Our dealers keep losing sales to power-line crews, survey firms and fire services who need to lift more than a camera drone can. I'd like us to build a heavy-lift coaxial quadcopter: battery powered, four arms, a pair of rotors on each. Plan on 90 a year. It has to carry 15 kg, fly 40 minutes (0.66 h) with nothing under it, and manage at least 10 minutes fully loaded. If one motor dies under full load, it must still come down under control. Ready to fly without payload it should weigh no more than 21 kg, so two people can carry it.

In the air it can be up to 2.1 m across the blade tips. In the car, no single piece may be longer than 800 mm, and two people should have it ready in ten minutes without tools. The payloads our dealers already sell bolt to four M5 threads on a 120 mm square. They are up to 300 mm tall, and take 44.4 V at up to 10 A and two control signals through a sealed M16 panel socket. It works outdoors in rain, from -20 to 45 °C. Anyone standing next to it must be able to make the motors dead with a switch, whatever the autopilot is doing.

Parts and labour should stay under about €9,000, so that dealers can sell it near €25,000. That doesn't leave money for big tooling at this volume. We have what most small airframe builders have: a machine shop, sheet metal, printing and assembly in house, and moulders, foundries, extruders, formers, spring makers, rubber and foam converters, coaters and a board assembler within reach. We don't lay up composites, and I don't want to start.

---

**What the brief means in newtons**

With 19 kg ready to fly and 15 kg of payload, take-off mass is 34 kg, or 334 N. In hover each of eight rotors lifts 42 N. If one stops, its partner may have to hold the corner alone, at 83 N. I estimate a rotor's peak at 97 N, to be confirmed on a thrust stand. All eight then give 776 N, 2.3 times the weight, and each arm sees 194 N. For landing I take three times the weight, 250 N a leg.

**1. Propellers that suit a lone motor**

I use 26-inch (660 mm) propellers on an 850 mm motor square. The tips sweep 1,862 mm, and neighbours pass 190 mm apart. A 22-inch propeller needs about 26/22 of the power, which cuts 40 minutes to about 34. A 30-inch one would fit, but torque per newton grows with diameter.

The motors are direct-drive outrunners, 135 rpm/V, rated 2.2 N·m and 3.2 N·m peak. Torque follows thrust, so loaded hover takes 42/97 × 3.2 = 1.4 N·m. A lone rotor takes 2.75 N·m, above the rating but below the peak, so it is for landing only. With 30-inch propellers that becomes 3.2 N·m, with nothing left.

Two 12 × 24 × 6 bearings carry each shaft. A solid ring backs the one that takes the thrust, and a wave washer preloads the other, so no rotor rides on a spring. The rings change places between upper and lower motors.

**2. Four packs, in two places**

Forty minutes at an estimated 2,100 W is 1,400 Wh. Three 22.2 V, 17 Ah packs hold 1,132 Wh; four hold 1,510 Wh. They form two strings at 44.4 V, the voltage that the payloads want. Power grows with mass to the 1.5, so loaded hover takes about 5,030 W, or 113 A; with losses I allow 125 A. At 22.2 V it would be twice that.

Two packs, with the avionics between them, fill 220 mm of the 232 mm deck. A second layer would raise the lid by a pack's height, and packs under the belly would take the payload's room. The other two therefore lie on trays at the body's sides, under pods.

**3. Arms that come off**

Arms folded along the body would put the propeller tips about 498 mm from the centre each way, nearly 1 m in all. So the arms come off 254 mm from the centre. With its blades turned in line, an arm is 718 mm long.

A knurled M40 × 1.5 nut draws two metal faces together, and a 40 mm spigot guides the arm with 0.04 mm of play a side. A connector inside mates as the arm goes home, and its key stops an arm that is upside down. Ball plungers click into flutes in the nut.

About 1 kN from a hand-tightened nut holds the joint against no more than 1,000 N × 19 mm = 19 N·m. Loaded hover gives 83 × 0.348 = 29 N·m, so the spigot shares the load. To stay shut, the faces need at least 29 / 0.019 = 1,530 N, and 3,550 N at peak thrust. This stays open: the nut must draw harder by hand, or the spigot be shown to carry the rest, and its wear must be tested.

**4. Aluminium tubes and a plate sandwich**

The arms are octagonal tube, 20 × 30 × 1.5 mm, in 6061-T6. The shape can't turn in its clamp. The highest stress in the tubes is at the outer saddle of the root clamp: 194 N × 469 mm × 15 / 12,000 mm⁴ = 114 MPa, under half of the 240 MPa yield. All four arms hold about 0.56 kg of tube, so carbon would save little of 19 kg and need a laminator.

Clamp halves grip each stub between two 2 mm plates, 44 mm apart. A one-piece hub, 232 mm square and 48 mm high, would start as about 7 kg of billet. Pillars of 35 mm tie the sandwich to a 3 mm belly plate, which carries legs, trays and payload.

**5. Heat and leads at the arm's end**

A milled ring is pinched on the tube. A plate above and one below each carry a motor outside and its speed controller inside, so plates and ring pass the heat to the propellers' wash. Vanes in the bells draw air through the motors, and vents let water out. All leads to the arm's end run inside the arm.

**6. Legs that unlock by hand**

Each 25 mm leg slides into a slit socket, closed by a cam lever that draws 1 mm. Snap buttons hold the cross tubes. The skids are 16 × 2 mm in 7075-T6, and the aircraft stands on rubber caps at their ends. The cross tees hang 3 mm above the ground.

**7. Covers that keep rain out**

The body's wall is 154 mm high and needs bosses, windows and collars. Formed sheet would thin badly at that depth and have no bosses, and four injection moulds don't suit 90 aircraft. So the shell is four sintered nylon panels, lapped and bonded. Lid and pods are shallower and need no bosses, and are vacuum formed from ASA.

Foam seals lie under lid and pods, round the stubs and in the couplings. The belly has slots for air and drainage.

**8. A switch that outranks the autopilot**

A transistor on the distribution board grounds all eight throttle lines unless a loop through the toggle is closed. A cut lead means stop. Each switch pole has its own loop, so one broken core doesn't stop the rotors in flight.

The flight controller sits on four silicone balls. With its 4 mm steel tray it weighs about 0.19 kg on 3.4 N/mm, so it swings up and down at 21 Hz, well under the rotors' 41 Hz in an empty hover and 83 Hz at most.

**Making it**

- Plates, deck and trays: laser cut, with clinched nuts and standoffs. No tooling.
- Arm tubes and root clamps: sawn from two extruded profiles. Dies for plain sections are cheap, and leave little milling.
- Couplings, mounts, motor parts and leg locks: turned and milled. Most inside corners take a cutter's radius.
- Legs, skids and cross tubes: sawn from round tube and drilled.
- Shell and antenna brackets: sintered nylon. Stops, hooks and lid anchors: printed ASA.
- Lamp lenses and skid caps: small moulds, for 360 of each a year.
- Bought: windings and magnets, propellers, speed controllers, packs, connectors, avionics, bearings and fasteners.

**Putting it together**

1. Fit trays, leg locks, pillars, payload socket and distribution board to the belly plate, then the landing gear.
2. Bond the shell, fit it, and add the lower plate and lower clamps.
3. Push the stubs in, plug their leads into the board, and close the upper clamps and plate. Bolts get 1.4 N·m.
4. Fit battery sockets, antennas, the finished avionics deck and the switch.
5. Build the motors and arms, and lock the arms on.
6. Test spin directions and the stop loop on a current-limited supply, then fit propellers.
7. Strap in the packs, plug them in last with the switch at safe, and close the covers.

For service, loops in the controller's leads let the deck lift. Three fuses are changed through a hole in the belly, closed by a rubber plug.

**Check against the brief**

- 15 kg payload: thrust margin 2.3 by estimate; to be tested.
- 40 minutes empty: to be tested. It uses 93% of the packs' energy, a thin reserve, and cold packs give less. They must be warmed in frost, or be larger: the bays have 5 mm to spare in length and height.
- 10 minutes loaded: about 17 by scaling, and nearer 14 at 125 A with a payload that draws 10 A more; to be tested.
- One motor out: torque is within peak, 2.75 against 3.2 N·m. How long a hot motor bears that has to be worked out; control to be tested.
- 21 kg: not shown yet. The design figure of 19.0 kg is under a tenth below it; parts and leads must be added up, and the aircraft weighed.
- 2.1 m across tips: met, 1,862 mm.
- 800 mm longest piece: met, 718 mm.
- No tools: met for the aircraft, with nuts, levers, buttons and thumb screws; a payload's own M5 bolts may need a key, so it needs M5 thumb screws unless the buyer exempts it. Ten minutes: to be tested.
- Payload interface: threads, socket, signals and height are met. The belly is 364 mm up, less a few millimetres of sag, against 300 mm. A fuse should carry only about 75% of its rating for long, so a 10 A one would be good for just 7.5 A. A steady 10 A asks for 10 / 0.75 = 13.3 A, so the payload's fuse must be rated at 15 A, which the socket's 15 A contacts allow. The model still has the 10 A one; the new one is to be tested warm at 10 A.
- Rain and -20 to 45 °C: to be tested. The seals are for rain from above, not for hosing.
- Stop switch: missed while the rotors turn, since a hand would have to pass between blade tips 190 mm apart. With the rotors at rest it keeps them dead, whatever the autopilot does; to be tested. Before release it needs a wireless stop button, clear of the blades for anyone beside the aircraft, that opens both loops without the autopilot and is tested with the rotors turning. Without its link the rotors must not start, but in flight no lost link, stray signal or single fault may stop them, since a false stop drops the aircraft. How its receiver can do both, and where it and its aerial sit, has to be worked out; the model doesn't have the wireless stop yet.
- 90 a year: the processes suit it.
- €9,000: not costed; parts and hours must be priced before release. Aluminium tube, laser-cut plates and a shell without moulds serve it.

Weak spots: fully loaded on hard ground, the skid fittings touch above a sink rate of about 0.25 m/s by estimate, so thicker caps must give more clearance. Until then such landings must be softer or on grass. If one battery string fails, the other's contacts carry about 125 A against a 110 A rating, so the pilot must land. Whether they bear it for that long is open; if not, they need a higher rating.

design.py (build123d, millimetres) builds the pieces and their assembly, and ends with product, the parts list, where each made piece names the folder of its shop programs. Its other words: bodies: what moves as one, the first standing still; joins: how the copies of a body hold; joints: a tree, each at 0 in the pose drawn; holds_by: the pair that keeps a setting, or hand, or load; stops: copies that meet at the end of a range; cables: drawn only; order: each copy with the way it comes from, and how far; show: about six seconds of the product at work; yearly: how many are made in a year; spec: the ratings, loads, sizes and flows of such a product; drives: what moves each axis; tools: tool points with their payload; balances: it walks, flies, swims or balances. Part 1 of 4:

FILE: design.py
"""Heavy-lift drone with four arms and four coaxial pairs of rotors."""

import functools
import math

from build123d import *


# ---- Layout
MOTOR_SQUARE = 850
REACH = MOTOR_SQUARE / math.sqrt(2)
ARM_Z = 426
ARMS = {"front left": -135, "front right": -45, "rear right": 45, "rear left": 135}
BLADE_ANGLES = (94, -4.5, 5.5, 83, 90.5, -9.5, -2.5, 83)  # upper and lower propeller of each arm, at rest
CLEAR = {3: 3.4, 4: 4.5, 5: 5.5}
TAPPING_CLEAR, TAPPING_PILOT = 3.1, 2.3
CLINCH_HOLE = {3: 4.2, 4: 5.4, 5: 6.4}
BOND, SLIP = 0.1, 0.1  # glue gap, and the play of a pilot

TUBE_W, TUBE_H, TUBE_CHAMFER, TUBE_CORNER, TUBE_WALL = 20, 30, 6, 2.5, 1.5
STUB_FROM, STUB_TO = 64, 210  # from the aircraft's centre
TUBE_FROM, TUBE_TO = 281, 563
SIZED, END_LEAD, SEAT_LEAD, MILLED_CORNER = 0.15, 0.5, 0.8, 5.3  # both ends of a tube are milled so much a side under its size, and chamfered like their seats
TUBE_BOND = 0.15  # glue gap at each side of a tube

# ---- Arm couplings: the nut draws the arm sleeve's face against a ring on the root sleeve, metal on metal, with about 1 kN by hand; a spigot guides the arm and backs the faces up
SLEEVE_WALL, SLEEVE_TO, NUT_FROM = 1.8, 329, 247
NUT_D, NUT_L, SHOULDER_T = 43, 20, 2
NUT_LIP, NUT_LIP_BORE, NUT_RELIEF, NUT_RELIEF_D, NUT_LEAD = 2.5, 35.4, 3.5, 40.3, 0.4
FLANGE_D, FLANGE_T, GASKET_T, GASKET_FITTED = 38, 3, 1.5, 1
FACE_RING_BORE, FACE_RING_EDGE = NUT_LIP_BORE, 0.2  # the ring lies in line with the nut's lip, and the gasket inside it
NUT_RESERVE = 0.6  # the tight nut stands so far off the arm sleeve's shoulder, and so takes up wear
FLANGE_AT = NUT_FROM + NUT_LIP
ROOT_MOUTH = FLANGE_AT + FLANGE_T
JOINT_AT = ROOT_MOUTH + GASKET_FITTED
THREAD_D, THREAD_PITCH, THREAD_L, LAND_D = 40, 1.5, 8.5, 37.6  # M40 x 1.5
SHOULDER_AT = NUT_FROM + NUT_L + NUT_RESERVE - JOINT_AT  # from the joint face
PLUNGER_D, PLUNGER_L, PLUNGER_SEAT, PLUNGER_AT = 4, 4, 3.95, (THREAD_L + SHOULDER_AT) / 2  # two ball plungers click into flutes in the nut's mouth
PLUNGER_SEAT_L, PLUNGER_PILOT, REAM_ROOM = PLUNGER_L + 0.5, 3.8, 0.5  # their seats are reamed H7, and the drill runs on past the reamer
PLUNGER_DRILL_L = PLUNGER_SEAT_L + REAM_ROOM + 0.3 * PLUNGER_PILOT  # to the drill's point
FLUTES, FLUTE_D, FLUTE_DEEP = 24, 4, 0.4
SPIGOT_L, SPIGOT_PLAY, SPIGOT_LEAD, MOUTH_LEAD, KEY_W, KEY_TO = 40, 0.04, 0.7, 1, 6, 232  # the key stops an arm that is upside down 18.5 out, clear of nut and contacts
KEY_SLOT_W, KEY_SLOT_L, ROOT_FLOOR = KEY_W + 0.4, 19, JOINT_AT - SPIGOT_L - 0.2
TONGUE_L, TONGUE_WAY, ARM_WAY = 36, (14.4, 20), (16.4, 26.4)  # the root sleeve's tongue in the stub, and the oval cable ways
ROOT_SCREWS, SLEEVE_SCREWS = (216, 229), (277, 290)
CONNECTOR_AT, CONNECTOR_TO, CONNECTOR, CONTACT_L = 250, 296, (16, 26), 10
POWER_CONTACTS, POWER_CONTACT_D = [(3.5, -2), (-3.5, -2)], 5  # plus, minus
SIGNAL_CONTACTS, SIGNAL_CONTACT_D = [(y, z) for z in (8.5, 5.5) for y in (3, 0, -3)], 1.5

# ---- Root clamps and plates
CLAMP_FROM, CLAMP_L, CLAMP_W, CLAMP_H, CLAMP_GAP, CLAMP_BOLT_Y = 68, 70, 38, 22, 0.3, 15  # the clamp bolts are tightened to 1.4 N m, and no more
SADDLE, CLAMP_WEB, CLAMP_CORNER = 12, 2, 5.2
TROUGH_PLAY = 0.25  # at each side of the stub, which is gripped by its top and its flanks
SADDLES = (SADDLE / 2, CLAMP_L - SADDLE / 2)
DOWEL_D, DOWEL_L, STUB_DOWEL_L, DOWEL_SEAT, DOWEL_HOLE = 4, 8, 12, 3.98, 4.1  # ISO 2338; the long one of each upper clamp pins the stub
PLATE_T = 2
PLATE_INSET = 12
BELLY_Z, BELLY_T = 364, 3
FLOOR_Z = BELLY_Z + BELLY_T
LOWER_PLATE_Z, UPPER_PLATE_Z = ARM_Z - CLAMP_H - PLATE_T, ARM_Z + CLAMP_H
PILLAR_L = LOWER_PLATE_Z - FLOOR_Z
STANDOFF_L = 10
DECK_Z = UPPER_PLATE_Z + STANDOFF_L
DECK_TOP = DECK_Z + PLATE_T
PAYLOAD_SQUARE = 120
FEED_AT, FEED_D, RIBBON_HOLE, LEAD_HOLE = 42, 34, 26, 14  # each hole passes the plugs of its leads
GROMMET_WALL, GROMMET_LIP, GROMMET_T = 1.5, 1, 1.5
NOTCH = [(55.5, 8.3), (82, 8.3), (82, 49), (130, 49)]  # half of the slot that a battery socket slides into, and of the bay that the leads rise through
PAYLOAD_SOCKET_AT, PAYLOAD_SOCKET_D, PAYLOAD_SOCKET_FLAT, PAYLOAD_SOCKET_L, PAYLOAD_NUT_H = (-52, 84), 16, 7.3, 12, 3
FUSE_HATCH_AT, FUSE_HATCH_D = (-84, 26), 32  # the three fuses that can be changed hang under the board, behind a rubber plug in the belly, beside the payload's face


def quartered(x, y):
    return [(x, y), (-x, y), (-x, -y), (x, -y)]


def polar(radius, degrees):
    return radius * math.cos(math.radians(degrees)), radius * math.sin(math.radians(degrees))


PILLARS = quartered(108, 54) + quartered(54, 108)
FEEDS = [polar(FEED_AT, a) for a in ARMS.values()]
FOOT_AT, FOOT_Y = 122, 56
SHELL_SCREWS = quartered(FOOT_AT, FOOT_Y) + quartered(FOOT_Y, FOOT_AT)
CLAMP_BOLTS = [tuple(Vector(CLAMP_FROM + at, s * CLAMP_BOLT_Y).rotate(Axis.Z, a))[:2] for a in ARMS.values() for at in SADDLES for s in (1, -1)]
DOWELS = [polar(CLAMP_FROM + at, a) for a in ARMS.values() for at in SADDLES]

# ---- Batteries
PACK_L, PACK_W, PACK_H, PACK_EDGE = 180, 78, 65, 4  # the bays take a pack that is 5 longer, 2 wider and 5 higher
INNER_PACK_Y, POD_PACK_X = 71, 176
PAD_T, PAD_HOLE_AT, PAD_HOLE, PAD_PLUG_D, PAD_PLUG_T = 3, 28, 9.5, 10, 1  # a plug pressed into each hole keeps the screw under it from the pack
PAD_HOLES = [(PAD_HOLE_AT, 0), (-PAD_HOLE_AT, 0)]
STRAP_AT, POD_STRAP_AT, STRAP_W, STRAP_T, STRAP_SLOT = 48, 64, 20, 1.2, 3  # a pod's straps lie clear of the tray's neck and of the plug
TRAY_T, TRAY_FROM, TRAY_TONGUE, TRAY_L, TRAY_CORNER = 4, 104, 90, 164, 3  # it bears the pack at 20 g
TRAY_SCREWS = [(x, y) for x in (110, 120) for y in (-36, 36)]
DECK_POSTS = quartered(98, 58) + quartered(PAD_HOLE_AT, INNER_PACK_Y)
STOP_L, STOP_T, STOP_H, STOP_PEG_D, STOP_PEG_AT, STOP_HOLE = 24, 4, 14, 3, 8, 3.4  # the straps hold the body's packs; the stops lead them in, and keep them off the avionics
SIDE_STOP_GAP, END_STOP_GAP, END_STOP_Y = 0.5, 3, 75
PLUG_W, PLUG_T, PLUG_L, POLE_AT, POLE_D, PLUG_SCREW_AT = 32, 16, 20, 7, 8, 14
SOCKET_BACK, SOCKET_FRONT, SOCKET_FLANGE, SOCKET_SQUARE, SHROUD_WALL, SHROUD_DEEP, SOCKET_EARS = 14, 10, 5, 36, 1.5, 13, [(0, PLUG_SCREW_AT), (0, -PLUG_SCREW_AT)]
DECK_SOCKET_X, POD_SOCKET_Y, POD_SOCKET_Z = 72, 23, 453.5
POD_SOCKET_FRONT, POD_SOCKET_FLANGE, POD_SOCKET_EARS = 18, (50, 24), [(20, 0), (-20, 0)]  # its ears lie at its sides, so that the plug stands close under the pod's roof

# ---- Avionics
BOARD_L, BOARD_W, BOARD_T = 200, 110, 2
BOARD_Z = BELLY_Z + STANDOFF_L
BOARD_POSTS = quartered(93, 49) + quartered(16, 49)
BOARD_TOP = BOARD_Z + BOARD_T
POD_PAD_X, POD_PAD_Y, ARM_PIN_HOLE, PACK_LEAD_HOLE = 90, 30, 3.6, 4.5  # for an arm socket's tails and for 8 AWG
BOARD_SOCKET, BOARD_SOCKET_H = (19, 29), 12
STUB_PLUG, STUB_PLUG_L, STUB_PLUG_RISE = (14, 19), 20, 1.3  # it passes the root sleeve's cable way, so that the stub's lead goes in and out finished
PULL_TAB_W, PULL_TAB_T, PULL_TAB_L, PULL_TAB_AT = 8, 1, 46, 8.3  # the tab frees its latch, and stands up through the upper plate


def under_feeds(contacts):
    """Where these contacts of each arm's socket stand on the board."""
    return [[tuple(Vector(FEED_AT - z, y).rotate(Axis.Z, a))[:2] for y, z in contacts] for a in ARMS.values()]


ARM_PADS = under_feeds(POWER_CONTACTS)
BODY_PADS, POD_PADS = [(DECK_SOCKET_X + s * POLE_AT, 0) for s in (1, -1)], [(POD_PAD_X, POD_PAD_Y + s * POLE_AT) for s in (1, -1)]
RADIO_PLUG_AT, AUX_PLUGS, PAYLOAD_PLUG_AT = (85, -21), [(-94.5, 16), (-94.5, 26)], (-94.5, 37)
STOP_PLUG_AT, MONITOR_PLUG_AT = (-40, 0), (-19, 10)
LEAD_HOLES = [(s * RADIO_PLUG_AT[0], s * RADIO_PLUG_AT[1]) for s in (1, -1)]
CONTROLLER_L, CONTROLLER_W, CONTROLLER_H, CUBE_W, CUBE_H = 94, 44, 16, 38, 15
SIGNAL_LEAD_D, THIN_LEAD_D, THIN_LEAD_AT = 5, 2.5, 6  # the controller's three leads go down the middle, side by side
LOOP_BEND, LOOP_SPREAD = 5, 30  # each has a loop between the main plates: its bends' radius in diameters, and half the angle between its legs
CONTROLLER_SCREWS, DAMPERS, SPACER_T = quartered(40, 15), quartered(27, 14), 2
DAMPER_D, DAMPER_H, DAMPER_NECK, DAMPER_WALL, CONTROLLER_TRAY_T = 15, 12, 6, 0.6, 4
CONTROLLER_TRAY_Z = DECK_TOP + DAMPER_H
CONTROLLER_Z = CONTROLLER_TRAY_Z + CONTROLLER_TRAY_T + SPACER_T
UNIT_X, UNIT_W, LUG_T = 105, 22, 2
RADIO_L, RADIO_H, REGULATOR_L, REGULATOR_H, REGULATOR_Y = 76, 15, 30, 12, 27

BODY_HALF, FACE_HALF, FACET, BODY_CORNER = 128, 68, (122, 96), 6  # at the arms' height
DRAFT = 1  # on the walls of lid and pods, and of the shell that runs on into the lid
CORNER_AT = sum(FACET) / math.sqrt(2)
WALL = 2
PANEL_HALF, LAP_W, LAP_T, LAP_ROOT = 94, 12, 1.5, 2  # the shell is four panels, lapped and bonded at the creases beside its corner facets
SEAM_Z, LIP_H, LIP_FROM = 507, 14, 2.5  # the lid's joint
LID_Z = SEAM_Z + GASKET_FITTED
LID_SCREW_X, LID_SCREW_Z, HOOK_X, HOOK_W, HOOK_L, HOOK_WINDOW, LID_SWING = 45, 515, 45, 20, 4.5, (3, 8), 5
BOSS_W, BOSS_H, BOSS_RIM, LIP_BOSS_D, LIP_BOSS_L, RIM_GAP = 13, 15, 5, 11, 7, 0.3  # the shell's bosses for inserts
# The open lid hangs in front of the body on a cord; the receiver's lead has a longer loop beside it, and is tied at both ends of that
ANCHOR_W, ANCHOR_T, ANCHOR_H, ANCHOR_BACK, ANCHOR_SLOT, TIE_W, TIE_T, RECEIVER_LEAD_D = 12, 3, 10, 1.5, (2.4, 4), 2.5, 0.9, 3.5
ANCHOR_OUT, ANCHOR_BED = ANCHOR_BACK + ANCHOR_SLOT[0] + RECEIVER_LEAD_D, 0.2  # the lid's anchors lie in a bed of glue
SHELL_ANCHOR_Z, LID_ANCHOR_Z, CORD_X, LID_TIE_X, SHELL_TIE_X, SIDE_TIE_AT = 494, 524, 26, -2, -58, 45
WIPER_T, WIPER_RIM, WIPER_GRIP = 3, 4, 0.4
# Lid rows: y, crown, (inner crease: x, z, step), (outer crease: x, z, step), valley (x, z), horn, edge
LID_ROWS = [
    (-132, 549.5, (40, 545.5, 3), (51, 541.5, 2.2), (84, 538), 539, 540),
    (-99, 562, (48, 557.5, 3.4), (72, 550.5, 3), (93, 540), 540.5, 540),
    (-66, 565, (50, 560, 1.2), (77, 552, 1.2), (95, 541.5), 541, 539),
    (-33, 564.5, (43, 561, 0.3), (72, 554, 0.4), (95, 543), 540.5, 537),
    (0, 562.5, (34, 560.5, 0.3), (63, 555.5, 0.4), (95, 543.5), 541.5, 536),
    (33, 560.5, (27, 559.5, 0.8), (57, 555, 1.4), (95, 544), 544, 536),
    (66, 559, (22, 558.5, 2), (55, 555, 3), (95, 545.5), 549, 536.5),
    (99, 558.5, (20, 558, 2.4), (56, 555, 3.6), (95, 548), 556, 539),
    (132, 559, (19, 558.5, 2.2), (58, 556, 3.2), (95, 551), 564, 544),
]
RISER_W, HORN_X, HORN_W = 4.5, 100, 11
PUCK_Y, PUCK_Z, PUCK_D, PUCK_H, STEM_D = -75, 570, 68, 13, 32
PUCK_PCD, PUCK_LEAD_D, STEM_SLOPE, PUCK_SEAL_D, PUCK_CORD, PUCK_GROOVE_W, PUCK_GROOVE_H = 20, 9, 50, 26, 1.5, 2, 1.15
SWITCH_Z, SWITCH_PLATE_T, SWITCH_SCREWS = 485, 1, quartered(20, 9)
SWITCH_PLATE_L, SWITCH_PLATE_W, SWITCH_GASKET_T, SWITCH_GASKET_FITTED = 52, 30, 4, 3
SWITCH_DEEP, SWITCH_NUT_H, SWITCH_NUT_HOLE = WALL + SWITCH_GASKET_FITTED + SWITCH_PLATE_T, 7, 12
POD_FROM, POD_TO, POD_HALF, POD_Z, POD_H = 131, 232, 99, 361.5, 108.5
POD_ROOF = POD_Z + POD_H - WALL  # its underside at the mouth
POD_SHOULDER, POD_HEEL, POD_END_R, POD_GAP = 38, 13, 10, 0.4
HOOD_T, HOOD_BACK, HOOD_LAP = 1.5, 3.5, 4.5  # a collar on the shell laps the pod's roof and sides
SEAL_T, SEAL_FITTED, POD_SEAL_IN = 3, 2.2, 7  # foam under the pod's rim, and behind its socket
POD_SEAL_AT = POD_FROM - SEAL_FITTED
POD_SEAT_D, POD_SEAT_Z, POD_DRAINS, POD_DRAIN_D = 18, 1.2, [(205, y) for y in (-70, 0, 70)], 4
POD_STANDOFF_D, POD_STANDOFF_L, FERRULE_D, FERRULE_RIM, FERRULE_T = 7.1, 6, 7, 14, 1  # a captive screw draws each ferrule against a standoff of the tray
# A pod is slid on low and then lifted: two hooks under its roof rise behind the shell's wall, and their ramps draw the rim into the seal
POD_HOOK_Y, POD_HOOK_W, POD_HOOK_T, POD_HOOK_FOOT, POD_HOOK_BARB, POD_HOOK_RAMP = 58, 12, 3.7, 20, 4, (0.9, 2)
POD_LIFT, POD_LINTEL, POD_HOOK_PLAY = 4, 462, 0.3
BRACKET_Z, BRACKET_H, BRACKET_T, BRACKET_FOOT, BAND = 442, 61, 6, 4, (42, 59)
BRACKET_SCREWS, COAX_Z, COAX_D, COAX_HOLE = (31, 53), 23, 1.8, 4  # above the bracket's foot
ANTENNA_W, ANTENNA_T, ANTENNA_L, ANTENNA_LEAN, ANTENNA_AT = 20, 13, 110, 3.5, 13

# ---- Motor mount
RING_D, RING_BORE, RING_H = 77, 70, 35
NOSE_L, NOSE_PAD, MOUNT_FILLET = 81, 42, 5.2
NOSE_SEAT = TUBE_TO - REACH + NOSE_L  # the tube stands on the seat's floor
PINCH_AT, PINCH_Y, PINCH_R, EAR_TOP, EAR_BOTTOM, EAR_FILLET = (73, 61), 15, 3.8, 4, -9, 2.2  # the pinch screws are tightened to 0.4 N m, and no more
SLIT_W, SLIT_TO, SLIT_END_D = 1.2, 52, 2.5
RIB_ANGLES, RIB_W, RIB_GAP, RIB_OUT, RIB_H = (45, 135, 225, 315), 2.6, 4.4, 4.5, 13
RADIAL_SCREW_Z = 12.5
LENS_L, LENS_H, LENS_OUT, LENS_WALL, LENS_SEAT = 35, 16, 3, 1.2, RING_D / 2 + 0.02
WINDOW_H, WINDOW_R, WINDOW_AT, WINDOW_RUN = 10, 16, 46.5, 5
LAMP_L, LAMP_W, LAMP_T, LAMP_AT = 22, 9.6, 1, 33

# ---- Motor plate; heights from the face that the motor stands on
CAP_D, CAP_FLANGE, CAP_FLOOR, CAP_H, CAP_BORE, CAP_PILOT, CAP_RECESS = 75, 2, 3.5, 11, 62, 1.2, 20
CAP_NOTCHES, CAP_NOTCH_R, CAP_NOTCH_AT = 12, 5, 40.5
MOTOR_Z = RING_H / 2 + CAP_FLANGE
ESC_W, ESC_L, ESC_H, ESC_SCREW_Y = 26, 44, 11, 26
ESC_PLUG_AT, ESC_PLUG, ESC_NOSE = (8, 13), (12, 14, 8), (6, 12, 5)  # at the side away from the arm, so that its leads let the drive stand 35 clear
PHASE_AT, PHASE_PITCH, PHASE_SLOT = 26, 4, 6

# ---- Motor; heights from its foot
MOTOR_D, FOOT_D, FOOT_H, DISH_T, RIM_H, RIM_WALL = 76, 42, 2, 1.5, 6.5, 1.5
MOTOR_PCD, STATOR_Z, POST_D, POST_H, POST_BORE = 34, 9.5, 28, 25, 21
BEARING_BORE, BEARING_D, BEARING_W, BEARING_Z, SEAT_PLAY, JOURNAL_GRIP = 12, 24, 6, 2.5, 0.01, 0.005  # 6901 C3, sliding seat H6, journal k5
# Behind each outer ring is a room of the same height. A solid ring fills that of the bearing which takes the thrust: the foot's in an upper motor, and the top's in a lower one.
# A wave washer in the other room keeps about 30 N on its bearing, and presses the way that the thrust does
WAVE_H, WAVE_BORE, WAVE_D, SUPPORT_BORE, SUPPORT_D = 1, 17.5, 23.6, 17, 23.9
STATOR_D, STACK, SLOTS, POLES, COIL_END = 67.2, 13, 24, 28, 2.5
MAGNET_RING_Z, MAGNET_RING_H, MAGNET_RING_BORE, MAGNET_T = 7, 17.5, 72.4, 2.2
BELL_Z = MAGNET_RING_Z + MAGNET_RING_H
BELL_RIM, BELL_CROWN, HUB_D, HUB_Z = 5, 6.3, 27, 32.5
BELL_SPIGOT, BELL_SKIRT, BELL_WEB, BELL_BOSS_D = 1.8, 1.2, 1.5, 15.4
BELL_HOLLOW = MAGNET_RING_BORE - BOND - 2 * BELL_SKIRT
# Air comes in at the base's windows and rim, and the bell's vanes throw it out at its rim. The outer row of vents lies level with the bell's inside, and drains a motor that hangs
VENTS, VENT_H, VENT_SWEEP, VENT_END_D = 10, 1, 12, 12
BASE_VENT_ZS, BASE_VENT_AT, BELL_VENT_ZS, BELL_VENT_AT = (3, 4.7), 41.6, (0.8, 2.6), 39.8
VANE_W, VANE_FROM, VANE_CORNER, VANE_ROOT = 2, 15.5, 2.1, BELL_VENT_ZS[1] + VENT_H
BASE_WINDOWS, BASE_WINDOW_AT, BASE_WINDOW_W, BASE_WINDOW_SWEEP = (60, 120, 180, 240, 300), 28.5, 11, 26
SHAFT_END, SHAFT_BORE, SHAFT_BORE_TO, SHAFT_HEAD_D, SHAFT_HEAD_T, PRESS = 0.5, 8, 28, 14, 1.4, 0.03
SHAFT_HEAD_Z, HEAD_SEAT_D = HUB_Z - SHAFT_HEAD_T - 0.1, SHAFT_HEAD_D + 0.2
CLIP_D, CLIP_T, CLIP_GROOVE = 11.5, 1, 1.1  # DIN 471

# ---- Propeller, 26 x 8.5 inch
PROP_BORE, PROP_PCD, PROP_HUB_T, PROP_PLATE_T, PILOT_D = 10, 20, 5.5, 2, 7  # the hub's plate and its four screws
PROP_SEAT_D, PROP_SEAT_TOP, SHAFT_TOP = PROP_BORE - 0.06, HUB_Z + PROP_HUB_T - 0.3, HUB_Z + PROP_HUB_T + PROP_PLATE_T + 0.5
# Blade rows: radius, leading edge (y, z), chord, pitch angle, thickness
BLADE_ROWS = [
    (7, 11, 2.7, 22, 0, 4.4), (24, 11, 2.8, 22, 2, 4.4), (42, 10.5, 3.4, 28, 12, 4.4), (60, 10, 3.1, 42, 22, 4.3), (85, 9.5, 2.4, 52, 23, 4.2), (112, 8.5, 1.9, 57, 18.5, 4),
    (160, 7, 1.4, 54, 12.5, 3.5), (220, 5, 1, 43.5, 9, 2.8), (280, 3, 0.7, 29, 7, 2), (314, 1.5, 0.5, 19, 6, 1.4), (330, -1, 0.4, 9, 6, 0.9),
]
BLADE_SECTIONS = 28

TRACK, SKID_Z, SPLAY, LEG_Y, CROSS_Y = 462, 15, 20, 80, 176
LEG_D, SKID_D, SKID_L = 25, 16, 630
GEAR_WALL, SKID_WALL = 1, 2
FITTING_D, TEE_L, TEE_NOSE, TEE_FLARE, TEE_FLOOR, TEE_SCREW_AT = 28, 30, 11, 12.7, 11, 22
CROSS_RISE = 2  # the cross tubes lie above the skids' axes, so that the loaded aircraft stands on its caps
CROSS_PLAY, BUTTON_D, BUTTON_HOLE = 0.3, 5, 5.2  # a snap button holds each end of a cross tube, and lets it slide as the gears are drawn off
LEG_COLLAR_L, CROSS_COLLAR_L, COLLAR_SCREW_AT = 21, 27, 8
LEG_RUN = (BELLY_Z - SKID_Z) / math.cos(math.radians(SPLAY))  # from the skid's axis to the belly
SOCKET_L, SOCKET_DEPTH, SOCKET_HEAD, HEAD_W, HEAD_IN = 42.5, 30, 8, 36, 25
MOUTH_AT = LEG_RUN - SOCKET_L
LEG_L = 347
CROSS_L = TRACK - 2 * TEE_FLOOR
LUG_W, LUG_H, LUG_IN, LUG_FILLET = 20, 14, 22, 6.2
SOCKET_SLIT, RELIEF_AT, RELIEF_L, RELIEF_W = 4.4, 25, 20, 6  # the slit ends in a cross slot with round ends, so that the band below it closes freely
SOCKET_SCREWS, SOCKET_SCREW_DEPTH = [(-5, 0), (18, 11), (18, -11)], 16
DRAW_AT, LEVER_Z, LEVER_L, LEVER_W, LEVER_T, LEVER_SLOT, LEVER_FORK = 17, 7, 37, 10, 3.6, 5.2, 8
CAM_R, CAM_LIFT, CAM_PAST, WASHER_T = 6.5, 0.5, 0.15, 0.8  # the cam draws 1 in all, and its pin, a dowel, lies 1.5 d from the nearest edge
EYE_D, EYE_W, EYE_BORE, DRAW_L, DRAW_THREAD_L = 8, 5, 4.1, 35, 14  # DIN 444 M4: the pin turns in the draw bolt's greased eye, and a lock nut sets the clamp
LEVER_OPEN = 207
PIN_Y = LUG_W / 2 + WASHER_T + CAM_R + CAM_LIFT
SKID_CAP_D, SKID_CAP_L, SKID_CAP_END, SKID_CAP_GROOVES, SKID_CAP_GRIP = 30, 34, 5, (7, 14, 21), 0.5


# ==== Shared outlines

def lathe_section(points):
    """A half section (radius, height) to revolve about z."""
    with BuildSketch(Plane.XZ) as section:
        Polygon(*points, align=None)
    return section.sketch


def octagon_corners(grow=0.0):
    w, h, c = TUBE_W / 2 + grow, TUBE_H / 2 + grow, TUBE_CHAMFER + grow * (2 - math.sqrt(2))
    return [(w, c - h), (w, h - c), (w - c, h), (c - w, h), (-w, h - c), (-w, c - h), (c - w, -h), (w - c, -h)]


def octagon(plane, grow=0.0, corner=0.0):
    """The arm's section, grown all round."""
    with BuildSketch(plane) as section:
        Polygon(*octagon_corners(grow), align=None)
        if corner:
            fillet(section.vertices(), corner)
    return section.sketch


def milled_octagon(plane, grow, length, lead=0.0):
    """The arm's section with a cutter's corners, from the plane along its z, and chamfered at its tip."""
    with BuildPart() as prism:
        extrude(octagon(plane, grow, MILLED_CORNER + grow), length, dir=plane.z_dir)
        if lead:
            chamfer(prism.faces().sort_by(Axis(plane.origin, plane.z_dir))[-1].edges(), lead)
    return prism.part


def cut_seat(plane, grow, depth, lead):
    """Cuts a blind seat from the plane along its z, with a chamfered mouth."""
    add(milled_octagon(plane, grow, depth), mode=Mode.SUBTRACT)
    add(milled_octagon(plane.offset(-1), grow + lead, 1 + lead, lead), mode=Mode.SUBTRACT)


def oval(plane, size, grow=0.0):
    """The section of a cable way or a connector: so wide and so high."""
    with BuildSketch(plane) as section:
        SlotOverall(size[1] + 2 * grow, size[0] + 2 * grow, rotation=90)
    return section.sketch


def kidneys(z, radius, sweep, width, angles):
    """Slots along a circle."""
    with BuildSketch(Plane.XY.offset(z)) as slots:
        for a in angles:
            SlotArc(Edge.make_circle(radius, start_angle=a - sweep / 2, end_angle=a + sweep / 2), width)
    return slots.sketch


def lean(z):
    """How far the body's wall stands in at this height."""
    return (z - ARM_Z) * math.tan(math.radians(DRAFT))


def body_plan(z, inset=0.0, corner=2.0):
    """The body's sixteen-sided plan."""
    quarter = [(BODY_HALF, FACE_HALF), FACET, FACET[::-1], (FACE_HALF, BODY_HALF)]
    with BuildSketch(Plane.XY.offset(z)) as plan:
        Polygon(*[tuple(Vector(p).rotate(Axis.Z, 90 * k))[:2] for k in range(4) for p in quarter], align=None)
        if inset:
            offset(amount=-inset, kind=Kind.INTERSECTION)
        fillet(plan.vertices(), corner)
    return plan.sketch


def body_form(low, high, inset, floor):
    """The drafted body between two heights; floor is the height that becomes z = 0."""
    with BuildPart() as form:
        extrude(body_plan(low - floor, inset + lean(low), max(BODY_CORNER - inset - lean(low), 1.5)), high - low, taper=DRAFT)
    return form.part


def on_wall(degrees, z, side=0.0, half=BODY_HALF):
    """A place on the body's wall: x points out of it, and z runs up it."""
    return Rot(0, 0, degrees) * Pos(half - lean(z), side, z) * Rot(0, -DRAFT, 0)


def rod(start, way, d, length, mode=Mode.SUBTRACT):
    """A hole, or with Mode.ADD a peg, from a point along a direction."""
    add(Solid.make_cylinder(d / 2, length, Plane(start, z_dir=way)), mode=mode)


def block(x0, x1, y0, y1, z0, z1, mode=Mode.ADD):
    add(Solid.make_box(x1 - x0, y1 - y0, z1 - z0, Plane((x0, y0, z0))), mode=mode)


def holes(spots, d):
    """Round holes in the sketch that is open."""
    add([Pos(x, y) * Face(Wire.make_circle(d / 2)) for x, y in spots], mode=Mode.SUBTRACT)


BOTTOM = (Align.CENTER, Align.CENTER, Align.MIN)
TOP = (Align.CENTER, Align.CENTER, Align.MAX)
UP, DOWN = (0, 0, 1), (0, 0, -1)
MOTOR_SCREWS = [polar(MOTOR_PCD / 2, a) for a in (45, 135, 225, 315)]
PROP_SCREWS = [polar(PROP_PCD / 2, a) for a in (0, 90, 180, 270)]
PUCK_SCREWS = [polar(PUCK_PCD / 2, a) for a in (90, 210, 330)]
PINCH_SCREWS = [(-x, s * PINCH_Y) for x in PINCH_AT for s in (1, -1)]
VENT_ANGLES = [360 * (k + 0.5) / VENTS for k in range(VENTS)]
COUNTERSINK = {3: 6.72, 4: 8.96}


# ==== Rotor drive

def make_motor_base():
    seat, rim, shoulder = (BEARING_D + SEAT_PLAY) / 2, MOTOR_D / 2, BEARING_Z + BEARING_W + WAVE_H
    with BuildPart() as base:
        revolve(lathe_section([
            (seat + 0.4, 0), (FOOT_D / 2, 0), (FOOT_D / 2, FOOT_H), (rim - 0.3, FOOT_H), (rim, FOOT_H + 0.3),
            (rim, RIM_H), (rim - RIM_WALL, RIM_H), (rim - RIM_WALL, FOOT_H + DISH_T),
            (FOOT_D / 2, FOOT_H + DISH_T), (FOOT_D / 2, STATOR_Z), (POST_D / 2, STATOR_Z), (POST_D / 2, POST_H - 0.5), (POST_D / 2 - 0.5, POST_H),
            (seat + 0.4, POST_H), (seat, POST_H - 0.4), (seat, POST_H - BEARING_W - WAVE_H), (POST_BORE / 2, POST_H - BEARING_W - WAVE_H),
            (POST_BORE / 2, shoulder), (seat, shoulder), (seat, 0.4)]), Axis.Z)
        with BuildSketch():
            with Locations(*MOTOR_SCREWS):
                Circle(2)
            add(kidneys(0, BASE_WINDOW_AT, BASE_WINDOW_SWEEP, BASE_WINDOW_W, BASE_WINDOWS))
            with Locations((PHASE_AT, 0)):
                SlotCenterToCenter(2 * PHASE_PITCH, PHASE_SLOT, rotation=90)
        extrude(amount=STATOR_Z, mode=Mode.SUBTRACT)
        for z in BASE_VENT_ZS:
            extrude(kidneys(z, BASE_VENT_AT, VENT_SWEEP, VENT_END_D, VENT_ANGLES), VENT_H, dir=UP, mode=Mode.SUBTRACT)
    return base.part


def make_bell():
    """z = 0 is the shoulder that the magnet ring is bonded against."""
    rim, spigot, bore, seat = MOTOR_D / 2, (MAGNET_RING_BORE - BOND) / 2, BEARING_BORE / 2, HEAD_SEAT_D / 2
    boss, head, top = POST_H - BELL_Z, SHAFT_HEAD_Z - BELL_Z, HUB_Z - BELL_Z
    with BuildPart() as bell:
        revolve(lathe_section([
            (bore, boss), (BELL_BOSS_D / 2, boss), (BELL_BOSS_D / 2, BELL_WEB), (BELL_HOLLOW / 2, BELL_WEB), (BELL_HOLLOW / 2, -BELL_SPIGOT),
            (spigot - 0.4, -BELL_SPIGOT), (spigot, 0.4 - BELL_SPIGOT), (spigot, 0), (rim, 0), (rim, BELL_RIM - 0.8), (rim - 0.8, BELL_RIM),
            (HUB_D / 2 + 2, BELL_CROWN), (HUB_D / 2, BELL_CROWN), (HUB_D / 2, top), (seat, top), (seat, head), (bore + 0.4, head), (bore, head - 0.4)]), Axis.Z)
        with BuildSketch(Plane.XY.offset(BELL_WEB)) as between_vanes:
            Circle(BELL_HOLLOW / 2)
            Circle(VANE_FROM, mode=Mode.SUBTRACT)
            with PolarLocations(0, VENTS):
                Rectangle(rim, VANE_W, align=(Align.MIN, Align.CENTER), mode=Mode.SUBTRACT)
            fillet(between_vanes.vertices(), VANE_CORNER)
        extrude(amount=VANE_ROOT - BELL_WEB, mode=Mode.SUBTRACT)
        for z in BELL_VENT_ZS:
            extrude(kidneys(z, BELL_VENT_AT, VENT_SWEEP, VENT_END_D, VENT_ANGLES), VENT_H, dir=UP, mode=Mode.SUBTRACT)
        with Locations(*PROP_SCREWS):
            Hole(1.5)
    return bell.part


def make_motor_shaft():
    r, tight, head, seat, pilot = (BEARING_BORE + JOURNAL_GRIP) / 2, (BEARING_BORE + PRESS) / 2, SHAFT_HEAD_D / 2, PROP_SEAT_D / 2, PILOT_D / 2
    groove, head_top = BEARING_Z - CLIP_T, SHAFT_HEAD_Z + SHAFT_HEAD_T
    with BuildPart() as shaft:
        revolve(lathe_section([
            (0, SHAFT_BORE_TO), (SHAFT_BORE / 2, SHAFT_BORE_TO), (SHAFT_BORE / 2, SHAFT_END), (r - 0.3, SHAFT_END), (r, SHAFT_END + 0.3),
            (r, groove), (CLIP_D / 2, groove), (CLIP_D / 2, groove + CLIP_GROOVE), (r, groove + CLIP_GROOVE), (r, POST_H), (tight, POST_H + 0.5), (tight, SHAFT_HEAD_Z),
            (head, SHAFT_HEAD_Z), (head, head_top), (seat, head_top), (seat, PROP_SEAT_TOP - 0.4), (seat - 0.4, PROP_SEAT_TOP),
            (pilot, PROP_SEAT_TOP), (pilot, SHAFT_TOP - 0.5), (pilot - 0.5, SHAFT_TOP), (0, SHAFT_TOP)]), Axis.Z)
    return shaft.part


def make_stator():
    """Laminated star with its coils; z = 0 is the stack's seat."""
    with BuildPart() as stator:
        with BuildSketch():
            Circle(STATOR_D / 2)
            Circle(STATOR_D / 2 - 1.2, mode=Mode.SUBTRACT)
            with PolarLocations(STATOR_D / 2, SLOTS, 180 / SLOTS):
                Rectangle(5, 1.6, mode=Mode.SUBTRACT)
            with PolarLocations(STATOR_D / 2 - 7, SLOTS):
                Rectangle(12.4, 3)
            Circle(FOOT_D / 2)
            Circle((POST_D + BOND / 2) / 2, mode=Mode.SUBTRACT)
        extrude(amount=STACK)
        with BuildSketch(Plane.XY.offset(-COIL_END)):
            with PolarLocations(STATOR_D / 2 - 6.6, SLOTS):
                Trapezoid(7.4, 9.6, 84, rotation=90)
        extrude(amount=STACK + 2 * COIL_END)
    return stator.part


def make_magnet_ring():
    with BuildPart() as ring:
        with BuildSketch(Plane.XY.offset(STATOR_Z - MAGNET_RING_Z)):
            Circle(MAGNET_RING_BORE / 2 + 0.5)
            Circle(MAGNET_RING_BORE / 2 - MAGNET_T, mode=Mode.SUBTRACT)
            with PolarLocations(MAGNET_RING_BORE / 2, POLES):
                Rectangle(3 * MAGNET_T, 1.2, mode=Mode.SUBTRACT)
        extrude(amount=STACK)
        with BuildSketch():
            Circle(MOTOR_D / 2)
            Circle(MAGNET_RING_BORE / 2, mode=Mode.SUBTRACT)
        extrude(amount=MAGNET_RING_H)
    return ring.part


def aerofoil(radius, lead_y, lead_z, chord, pitch, thickness, hand):
    """A blade's section; hand 1 leads toward +y."""
    camber = min(pitch, 12) / 12 * 0.035 * chord

    def spot(along, side):
        half = thickness / 2 * 2.6 * math.sqrt(along) * (1 - along) + 0.15 * along
        y, z = tuple(Vector(-along * chord, 4 * camber * along * (1 - along) + side * half).rotate(Axis.Z, pitch))[:2]
        return Vector(radius, hand * (lead_y + y), lead_z + z)

    stations = (0.02, 0.08, 0.2, 0.4, 0.7, 1)
    skin = [spot(s, 1) for s in stations[::-1]] + [spot(0, 0)] + [spot(s, -1) for s in stations]
    return Wire([Edge.make_spline(skin, parameters=list(range(len(skin)))), Edge.make_line(skin[-1], skin[0])])


def evenly(rows, count):
    """Rows at even steps of their first number, on curves through the given ones that never overshoot them."""
    rates = [[(v - u) / (b[0] - a[0]) for u, v in zip(a, b)] for a, b in zip(rows, rows[1:])]
    slopes = [rates[0], *([2 * p * q / (p + q) if p * q > 0 else 0 for p, q in zip(a, b)] for a, b in zip(rates, rates[1:])), rates[-1]]
    for i in range(count):
        x = rows[0][0] + (rows[-1][0] - rows[0][0]) * i / (count - 1)
        k = max(j for j in range(len(rates)) if rows[j][0] <= x)
        h = rows[k + 1][0] - rows[k][0]
        t = (x - rows[k][0]) / h
        yield [(1 - t) ** 2 * ((1 + 2 * t) * a + t * h * p) + t * t * ((3 - 2 * t) * b + (t - 1) * h * q) for a, b, p, q in zip(rows[k], rows[k + 1], slopes[k], slopes[k + 1])]


def propeller(hand):
    blade = Solid.make_loft([aerofoil(*row, hand) for row in evenly(BLADE_ROWS, BLADE_SECTIONS)])
    with BuildPart() as prop:
        Cylinder(HUB_D / 2 + 0.5, PROP_HUB_T, align=BOTTOM)
        with PolarLocations(0, 2):
            add(blade)
        Hole(PROP_BORE / 2, 10)
        with Locations(*PROP_SCREWS):
            Hole(1.6, 10)
    return prop.part


def make_upper_propeller():
    return propeller(-1)  # clockwise from above


def make_lower_propeller():
    return propeller(1)


def make_propeller_plate():
    with BuildPart() as plate:
        Cylinder(HUB_D / 2, PROP_PLATE_T, align=BOTTOM)
        Hole((PILOT_D + 0.2) / 2)
        with Locations(*PROP_SCREWS):
            Hole(CLEAR[3] / 2)
    return plate.part


def make_motor_plate():
    """Closes the mount; the motor stands on z = 0 and its speed controller lies under the floor."""
    spigot, pilot = (RING_BORE - SLIP) / 2, (BEARING_D - SLIP) / 2
    with BuildPart() as plate:
        revolve(lathe_section([
            (0, 0), (CAP_RECESS / 2, 0), (CAP_RECESS / 2, CAP_PILOT), (pilot - 0.4, CAP_PILOT), (pilot, CAP_PILOT - 0.4), (pilot, 0), (CAP_D / 2, 0), (CAP_D / 2, -CAP_FLANGE),
            (spigot, -CAP_FLANGE), (spigot, 0.5 - CAP_H), (spigot - 0.5, -CAP_H), (CAP_BORE / 2, -CAP_H), (CAP_BORE / 2, -CAP_FLOOR), (0, -CAP_FLOOR)]), Axis.Z)
        with BuildSketch():
            with PolarLocations(CAP_NOTCH_AT, CAP_NOTCHES):
                Circle(CAP_NOTCH_R)
            with Locations((PHASE_AT, 0)):
                SlotCenterToCenter(2 * PHASE_PITCH, PHASE_SLOT, rotation=90)
            with Locations((0, ESC_SCREW_Y), (0, -ESC_SCREW_Y)):
                Circle(1.5)
        extrude(amount=-CAP_FLOOR, mode=Mode.SUBTRACT)
        with Locations(Plane((0, 0, -CAP_FLOOR), x_dir=(1, 0, 0), z_dir=DOWN)):
            with Locations(*MOTOR_SCREWS):
                CounterSinkHole(CLEAR[4] / 2, COUNTERSINK[4] / 2, counter_sink_angle=90)
        for a in RIB_ANGLES:
            rod((*polar(CAP_BORE / 2 - 1, a), RADIAL_SCREW_Z - MOTOR_Z), (*polar(1, a), 0), 3, 6)
    return plate.part


def keyed_nose(plane, width, height, key):
    """A plug's nose; two corners are cut off, so that it enters one way only."""
    with BuildSketch(plane) as nose:
        Rectangle(width, height)
        chamfer(nose.vertices().group_by(Axis.X)[0], key)
    return nose.sketch

def make_speed_controller():
    """Potted; its heat-spreading face is z = 0, and its socket is in the face opposite."""
    with BuildPart() as esc:
        with BuildSketch():
            RectangleRounded(ESC_W, ESC_L, 2)
        extrude(amount=-ESC_H)
        with BuildSketch():
            SlotCenterToCenter(2 * ESC_SCREW_Y, 7, rotation=90)
            holes([(0, ESC_SCREW_Y), (0, -ESC_SCREW_Y)], CLEAR[3])
        extrude(amount=-LUG_T)
        extrude(keyed_nose(Plane((*ESC_PLUG_AT, -ESC_H)), *ESC_NOSE[:2], 1.5), ESC_NOSE[2] + 0.5, dir=UP, mode=Mode.SUBTRACT)
    return esc.part


def make_speed_controller_plug():
    with BuildPart() as plug:
        Box(*ESC_PLUG, align=TOP)
        extrude(keyed_nose(Plane.XY, *ESC_NOSE[:2], 1.5), ESC_NOSE[2], dir=UP)
    return plug.part


# ==== Arms

SIZED_LENGTHS = SLEEVE_TO - TUBE_FROM + 0.5, math.ceil(NOSE_SEAT) + 0.5
STUB_PIN_AT = CLAMP_FROM + SADDLES[0] - STUB_FROM
NUT_MOUTH_FROM, FLUTE_AT = JOINT_AT + THREAD_L - FLANGE_AT, (NUT_RELIEF_D - FLUTE_D) / 2 + FLUTE_DEEP


def round_hollows(sketch, radius, only=lambda vertex: True):
    """Rounds the inside corners of the open sketch's outline, as a cutter leaves them."""
    face = sketch.sketch_local.face()
    ring = [Vector(*polar(0.05, 15 * k + 4)) for k in range(24)]
    fillet([v for v in face.outer_wire().vertices() if only(v) and sum(face.is_inside(Vector(v) + r) for r in ring) > 13], radius)


def make_motor_mount():
    sleeve = TUBE_W / 2 + SLEEVE_WALL
    with BuildPart() as mount:
        with BuildSketch() as plan:  # the nose from above, with a boss for each pinch screw
            with Locations((-NOSE_L, 0)):
                Rectangle(NOSE_L - NOSE_PAD, 2 * sleeve, align=(Align.MIN, Align.CENTER))
            for x, y in PINCH_SCREWS:
                with Locations((x, y / 2)):
                    SlotCenterToCenter(PINCH_Y, 2 * PINCH_R, rotation=90)
            round_hollows(plan, EAR_FILLET - 0.1)
        extrude(amount=RING_H / 2, both=True)
        with BuildSketch(Plane.YZ) as end:  # and from its end
            Polygon(*octagon_corners(SLEEVE_WALL), align=None)
            with Locations((0, (EAR_TOP + EAR_BOTTOM) / 2)):
                Rectangle(2 * (PINCH_Y + PINCH_R + 1), EAR_TOP - EAR_BOTTOM)
        extrude(amount=-NOSE_L, mode=Mode.INTERSECT)
        with BuildSketch() as ring:
            Circle(RING_D / 2)
            with Locations((-NOSE_PAD, 0)):
                Rectangle(NOSE_PAD, 2 * sleeve, align=(Align.MIN, Align.CENTER))
            round_hollows(ring, MOUNT_FILLET)
        extrude(amount=RING_H / 2, both=True)
        with BuildSketch() as ribs:
            Circle(RING_D / 2)
            with PolarLocations(RING_D / 2, len(RIB_ANGLES), RIB_ANGLES[0]):
                with GridLocations(0, RIB_GAP + RIB_W, 1, 2):
                    Rectangle(2 * RIB_OUT, RIB_W)
            round_hollows(ribs, EAR_FILLET - 0.1)
        extrude(amount=RIB_H / 2, both=True)
        Hole(RING_BORE / 2)
        chamfer([e for e in mount.edges().filter_by(GeomType.CIRCLE) if abs(e.radius - RING_BORE / 2) < 0.01], 0.4)
        cut_seat(Plane.YZ.offset(-NOSE_L), SLIP / 2 - SIZED, NOSE_SEAT, SEAT_LEAD)
        extrude(oval(Plane.YZ, ARM_WAY), NOSE_L, dir=(-1, 0, 0), mode=Mode.SUBTRACT)
        rod((-SLIT_TO, -RING_D / 2, 0), (0, 1, 0), SLIT_END_D, RING_D)
        block(-NOSE_L, -SLIT_TO, -RING_D, RING_D, -SLIT_W / 2, SLIT_W / 2, Mode.SUBTRACT)
        for x, y in PINCH_SCREWS:
            rod((x, y, 0), UP, CLEAR[3], EAR_TOP)
            rod((x, y, 0), DOWN, 3, -EAR_BOTTOM)
        with BuildSketch():
            with Locations((WINDOW_AT, 0)):
                SlotCenterToCenter(WINDOW_RUN, 2 * WINDOW_R, rotation=90)
        extrude(amount=WINDOW_H / 2, both=True, mode=Mode.SUBTRACT)
        with Locations(*[Plane((*polar(RING_D / 2, a), s * RADIAL_SCREW_Z), z_dir=(*polar(1, a), 0)) for a in RIB_ANGLES for s in (1, -1)]):
            CounterSinkHole(CLEAR[3] / 2, COUNTERSINK[3] / 2, 5, 90)
    return mount.part


def make_lamp_lens():
    """About the motors' axis, like the mount that it lies on."""
    r = RING_D / 2
    with BuildPart() as lens:
        with BuildSketch(Plane.YZ.offset(r - 6)):
            SlotOverall(LENS_L, LENS_H)
        extrude(amount=12)
        revolve(lathe_section([(LENS_SEAT, -LENS_H), (r + LENS_OUT, -LENS_H), (r + LENS_OUT, LENS_H), (LENS_SEAT, LENS_H)]), Axis.Z, mode=Mode.INTERSECT)
        fillet(max(lens.faces(), key=lambda f: f.center().X).edges(), 1.5)
        for mode, wall, reach in ((Mode.ADD, 0, r + 0.2), (Mode.SUBTRACT, LENS_WALL, r - 0.2)):  # a drafted rim carries the board
            with BuildSketch(Plane.YZ.offset(LAMP_AT)):
                RectangleRounded(LAMP_L - 2 * wall, LAMP_W - 0.2 - 2 * wall, 2 - wall)
            extrude(amount=reach - LAMP_AT, taper=1 if wall else -1, mode=mode)
    return lens.part


def make_lamp_board():
    with BuildPart() as board:
        Box(LAMP_L, LAMP_W, LAMP_T, align=BOTTOM)
    return board.part


def make_arm_stub():
    with BuildPart() as stub:
        extrude(octagon(Plane.YZ, 0, TUBE_CORNER), STUB_TO - STUB_FROM, dir=(1, 0, 0))
        extrude(octagon(Plane.YZ, -TUBE_WALL, TUBE_CORNER - TUBE_WALL), STUB_TO - STUB_FROM, dir=(1, 0, 0), mode=Mode.SUBTRACT)
        rod((STUB_PIN_AT, 0, 0), UP, DOWEL_HOLE, TUBE_H)
    return stub.part


def make_arm_tube():
    length, (inner, outer) = TUBE_TO - TUBE_FROM, SIZED_LENGTHS
    with BuildPart() as tube:
        extrude(octagon(Plane.YZ.offset(inner), 0, TUBE_CORNER), length - inner - outer, dir=(1, 0, 0))
        add(milled_octagon(-Plane.YZ.offset(inner), -SIZED, inner, END_LEAD))
        add(milled_octagon(Plane.YZ.offset(length - outer), -SIZED, outer, END_LEAD))
        extrude(octagon(Plane.YZ, -TUBE_WALL, TUBE_CORNER - TUBE_WALL), length, dir=(1, 0, 0), mode=Mode.SUBTRACT)
        rod((SLEEVE_SCREWS[1] - TUBE_FROM, 0, 0), UP, CLEAR[3], TUBE_H)
    return tube.part


def make_root_sleeve():
    """z runs from its mouth toward the body, and y is the arm's top."""
    length, ring, rim = ROOT_MOUTH - STUB_TO, FACE_RING_BORE / 2, FLANGE_D / 2
    with BuildPart() as sleeve:
        revolve(lathe_section([(0, 0), (ring, 0), (ring, -GASKET_FITTED), (rim - FACE_RING_EDGE, -GASKET_FITTED), (rim, FACE_RING_EDGE - GASKET_FITTED),
                               (rim, FLANGE_T), (0, FLANGE_T)]), Axis.Z)
        extrude(octagon(Plane.XY, SLEEVE_WALL), length, dir=UP)
        add(milled_octagon(Plane.XY.offset(length), -TUBE_WALL - TUBE_BOND, TONGUE_L, END_LEAD))
        cut_seat(Plane.XY, SPIGOT_PLAY, ROOT_MOUTH - ROOT_FLOOR, MOUTH_LEAD)
        extrude(oval(Plane.XY, TONGUE_WAY), length + TONGUE_L, dir=UP, mode=Mode.SUBTRACT)
        for at in ROOT_SCREWS:
            rod((0, 0, ROOT_MOUTH - at), (0, 1, 0), CLEAR[3], TUBE_H)
    return sleeve.part


def make_arm_sleeve():
    """z runs outward from the joint face, and y is the arm's top."""
    length, thread, land = SLEEVE_TO - JOINT_AT, THREAD_D / 2, LAND_D / 2
    with BuildPart() as sleeve:
        revolve(lathe_section([(0, 0), (thread - 1, 0), (thread, 1), (thread, THREAD_L), (land, THREAD_L), (land, SHOULDER_AT),
                               (NUT_D / 2, SHOULDER_AT), (NUT_D / 2, SHOULDER_AT + SHOULDER_T), (0, SHOULDER_AT + SHOULDER_T)]), Axis.Z)
        extrude(octagon(Plane.XY, SLEEVE_WALL), length, dir=UP)
        add(milled_octagon(-Plane.XY, 0, SPIGOT_L, SPIGOT_LEAD))
        cut_seat(-Plane.XY.offset(length), TUBE_BOND - SIZED, SLEEVE_TO - TUBE_FROM, SEAT_LEAD)
        extrude(oval(Plane.XY, ARM_WAY), length, both=True, mode=Mode.SUBTRACT)
        block(-KEY_SLOT_W / 2, KEY_SLOT_W / 2, 0, TUBE_H, -SPIGOT_L, KEY_SLOT_L - SPIGOT_L, Mode.SUBTRACT)
        for at in SLEEVE_SCREWS:
            rod((0, 0, at - JOINT_AT), (0, 1, 0), CLEAR[3], TUBE_H)
        with BuildPart(mode=Mode.PRIVATE) as plunger_hole:  # reamed, and ending in the drill's point
            seat, pilot, drilled = PLUNGER_SEAT / 2, PLUNGER_PILOT / 2, PLUNGER_SEAT_L + REAM_ROOM
            revolve(lathe_section([(0, 0), (seat, 0), (seat, PLUNGER_SEAT_L), (pilot, PLUNGER_SEAT_L), (pilot, drilled), (0, PLUNGER_DRILL_L)]), Axis.Z)
        with Locations(*[Plane((s * land, 0, PLUNGER_AT), z_dir=(-s, 0, 0)) for s in (1, -1)]):
            add(plunger_hole.part, mode=Mode.SUBTRACT)
    return sleeve.part


def make_coupling_gasket():
    """As cut; it lies round the spigot, and is squeezed by a third when the faces meet."""
    with BuildPart() as gasket:
        Cylinder(FACE_RING_BORE / 2 - 0.1, GASKET_T, align=BOTTOM)
        add(milled_octagon(Plane.XY, 0.1, GASKET_T), mode=Mode.SUBTRACT)
    return gasket.part


def make_coupling_nut():
    """Knurled; its lip lies behind the root sleeve's flange at z = 0."""
    r, thread, relief, end, land = NUT_D / 2, THREAD_D / 2, NUT_RELIEF_D / 2, NUT_L - NUT_LIP, NUT_MOUTH_FROM
    with BuildPart() as nut:
        revolve(lathe_section([
            (NUT_LIP_BORE / 2, -NUT_LIP), (r - 0.8, -NUT_LIP), (r, 0.8 - NUT_LIP), (r, end), (relief + NUT_LEAD, end), (relief, end - NUT_LEAD), (relief, land), (thread, land),
            (thread, NUT_RELIEF), (relief, NUT_RELIEF), (relief, 0), (NUT_LIP_BORE / 2, 0)]), Axis.Z)
        with BuildSketch(Plane.XY.offset(land)):
            with PolarLocations(FLUTE_AT, FLUTES):
                Circle(FLUTE_D / 2)
        extrude(amount=end - land, mode=Mode.SUBTRACT)
    return nut.part


def make_plunger():
    """GN 614, with its ball as far out as a flute lets it; z = 0 is under its collar."""
    with BuildPart() as plunger:
        Cylinder(PLUNGER_D / 2, PLUNGER_L, align=TOP)
        Cylinder(PLUNGER_D / 2 + 0.3, 1, align=BOTTOM)
        with Locations((0, 0, (NUT_RELIEF_D - LAND_D) / 2 + FLUTE_DEEP - 1.5)):
            Sphere(1.5)
    return plunger.part


def contacts(face, mode):
    """A hybrid connector's pins, or the holes for them, from its face toward -x."""
    for points, d in ((POWER_CONTACTS, POWER_CONTACT_D), (SIGNAL_CONTACTS, SIGNAL_CONTACT_D)):
        for y, z in points:
            rod((face, y, z), (-1, 0, 0), d, CONTACT_L + (mode == Mode.SUBTRACT), mode)


def make_arm_socket():
    """x = 0 is its face. The spigot slides over it, and the slot in the spigot over its key."""
    with BuildPart() as socket:
        block(ROOT_FLOOR - CONNECTOR_AT, KEY_TO - CONNECTOR_AT, -KEY_W / 2, KEY_W / 2, 0, TUBE_H)
        add(milled_octagon(-Plane.YZ, SPIGOT_PLAY, SPIGOT_L), mode=Mode.INTERSECT)
        extrude(oval(Plane.YZ, CONNECTOR), ROOT_FLOOR - CONNECTOR_AT)
        chamfer(socket.faces().sort_by(Axis.X)[-1].edges(), 1)
        contacts(0, Mode.SUBTRACT)
        for at in ROOT_SCREWS:
            rod((at - CONNECTOR_AT, 0, TUBE_H), DOWN, 3, TUBE_H / 2 + 8)
    return socket.part


def make_arm_plug():
    """Its pins lie deep inside the spigot; x = 0 is the socket's face."""
    with BuildPart() as plug:
        extrude(oval(Plane.YZ.offset(1), CONNECTOR, 0.1), CONNECTOR_TO - CONNECTOR_AT - 1)
        contacts(1, Mode.ADD)
        for at in SLEEVE_SCREWS:
            rod((at - CONNECTOR_AT, 0, TUBE_H / 2), DOWN, 3, 9)
    return plug.part


def make_board_socket():
    """x = 0 is its face; its tails are soldered in the board."""
    with BuildPart() as socket:
        extrude(oval(Plane.YZ, BOARD_SOCKET), -BOARD_SOCKET_H)
        contacts(0, Mode.SUBTRACT)
        for y, z in POWER_CONTACTS:
            rod((-BOARD_SOCKET_H, y, z), (-1, 0, 0), ARM_PIN_HOLE - 0.1, BOARD_T + 1, Mode.ADD)
    return socket.part


def make_stub_plug():
    with BuildPart() as plug:
        extrude(Pos(0, 0, STUB_PLUG_RISE) * oval(Plane.YZ, STUB_PLUG), STUB_PLUG_L)
        with BuildSketch(Plane.XY.offset(PULL_TAB_AT)):
            with Locations((STUB_PLUG_L + (PULL_TAB_L - PULL_TAB_W) / 2, 0)):
                SlotOverall(PULL_TAB_L + PULL_TAB_W, PULL_TAB_W)
            holes([(STUB_PLUG_L + PULL_TAB_L - PULL_TAB_W / 2, 0)], PULL_TAB_W / 2)
        extrude(amount=PULL_TAB_T)
        contacts(0, Mode.ADD)
    return plug.part


def make_root_clamp():
    """One half: two saddles, with webs that carry the arm's moment to the plates. The stub's axis is z and the plate lies against +y."""
    with BuildPart() as clamp:
        with BuildSketch() as side:
            with Locations((0, CLAMP_GAP)):
                Rectangle(CLAMP_W, CLAMP_H - CLAMP_GAP, align=(Align.CENTER, Align.MIN))
            fillet(side.vertices(), 1)
            with BuildSketch(mode=Mode.SUBTRACT) as trough:
                Rectangle(TUBE_W + 2 * TROUGH_PLAY, TUBE_H)
                chamfer(trough.vertices(), TUBE_CHAMFER + TROUGH_PLAY)
                fillet(trough.vertices(), TUBE_CORNER - 0.3)
        extrude(amount=CLAMP_L)
        with BuildSketch(Plane.XZ):
            with Locations((0, CLAMP_L / 2)):
                RectangleRounded(CLAMP_W - 2 * CLAMP_WEB, CLAMP_L - 2 * SADDLE, CLAMP_CORNER)
            for at in SADDLES:
                with Locations((0, at)):
                    Circle(DOWEL_SEAT / 2)
                    with GridLocations(2 * CLAMP_BOLT_Y, 0, 2, 1):
                        Circle(CLEAR[4] / 2)
        extrude(amount=-CLAMP_H, mode=Mode.SUBTRACT)
    return clamp.part


# ==== Frame

SOCKET_X = TRACK / 2 - LEG_RUN * math.sin(math.radians(SPLAY))
BELLY_SOCKET_SCREWS = [(sx * (SOCKET_X - inward), sy * LEG_Y + side) for sx in (-1, 1) for sy in (-1, 1) for inward, side in SOCKET_SCREWS]
BELLY_TRAY_SCREWS = [(s * x, s * y) for s in (1, -1) for x, y in TRAY_SCREWS]
PAYLOAD_NUTS = quartered(PAYLOAD_SQUARE / 2, PAYLOAD_SQUARE / 2)
RADIO_SCREWS = [(UNIT_X, s * (RADIO_L / 2 + 4)) for s in (1, -1)]
REGULATOR_SCREWS = [(-UNIT_X, y + s * (REGULATOR_L / 2 + 4)) for y in (REGULATOR_Y, -REGULATOR_Y) for s in (1, -1)]
DECK_SOCKET_SCREWS = [(s * DECK_SOCKET_X, t * PLUG_SCREW_AT) for s in (1, -1) for t in (1, -1)]
DECK_NUTS = RADIO_SCREWS + REGULATOR_SCREWS
pack_stops = [Rot(0, 0, a) * Pos(0, -y, DECK_TOP) * Rot(0, 0, turn) * Pos(0, half + STOP_T / 2, 0) for a in (0, 180)
              for turn, y, half in ((0, INNER_PACK_Y, PACK_W / 2 + SIDE_STOP_GAP), *[(turn, END_STOP_Y, PACK_L / 2 + END_STOP_GAP) for turn in (90, -90)])]
STOP_PEGS = [tuple((stop * Pos(s * STOP_PEG_AT, 0, 0)).position)[:2] for stop in pack_stops for s in (1, -1)]


def flatted(grow=0.0):
    """The payload socket's barrel; the flat keeps it from turning."""
    with BuildSketch() as section:
        Circle(PAYLOAD_SOCKET_D / 2 + grow)
        split(bisect_by=Plane.YZ.offset(PAYLOAD_SOCKET_FLAT + grow), keep=Keep.BOTTOM)
    return section.sketch


def make_belly_plate():
    with BuildPart() as plate:
        with BuildSketch():
            add(body_plan(0, lean(FLOOR_Z), BODY_CORNER))
            holes(PILLARS + BELLY_SOCKET_SCREWS + BELLY_TRAY_SCREWS, CLEAR[4])
            holes(SHELL_SCREWS, CLEAR[3])
            holes(BOARD_POSTS, CLINCH_HOLE[3])
            holes(PAYLOAD_NUTS, CLINCH_HOLE[5])
            holes([FUSE_HATCH_AT], FUSE_HATCH_D)
            add(Pos(*PAYLOAD_SOCKET_AT) * flatted(0.1), mode=Mode.SUBTRACT)
            with GridLocations(0, 180, 1, 2):  # air for the board, and a way out for water
                with GridLocations(10, 0, 8, 1):
                    SlotOverall(40, 4, rotation=90, mode=Mode.SUBTRACT)
        extrude(amount=BELLY_T)
    return plate.part
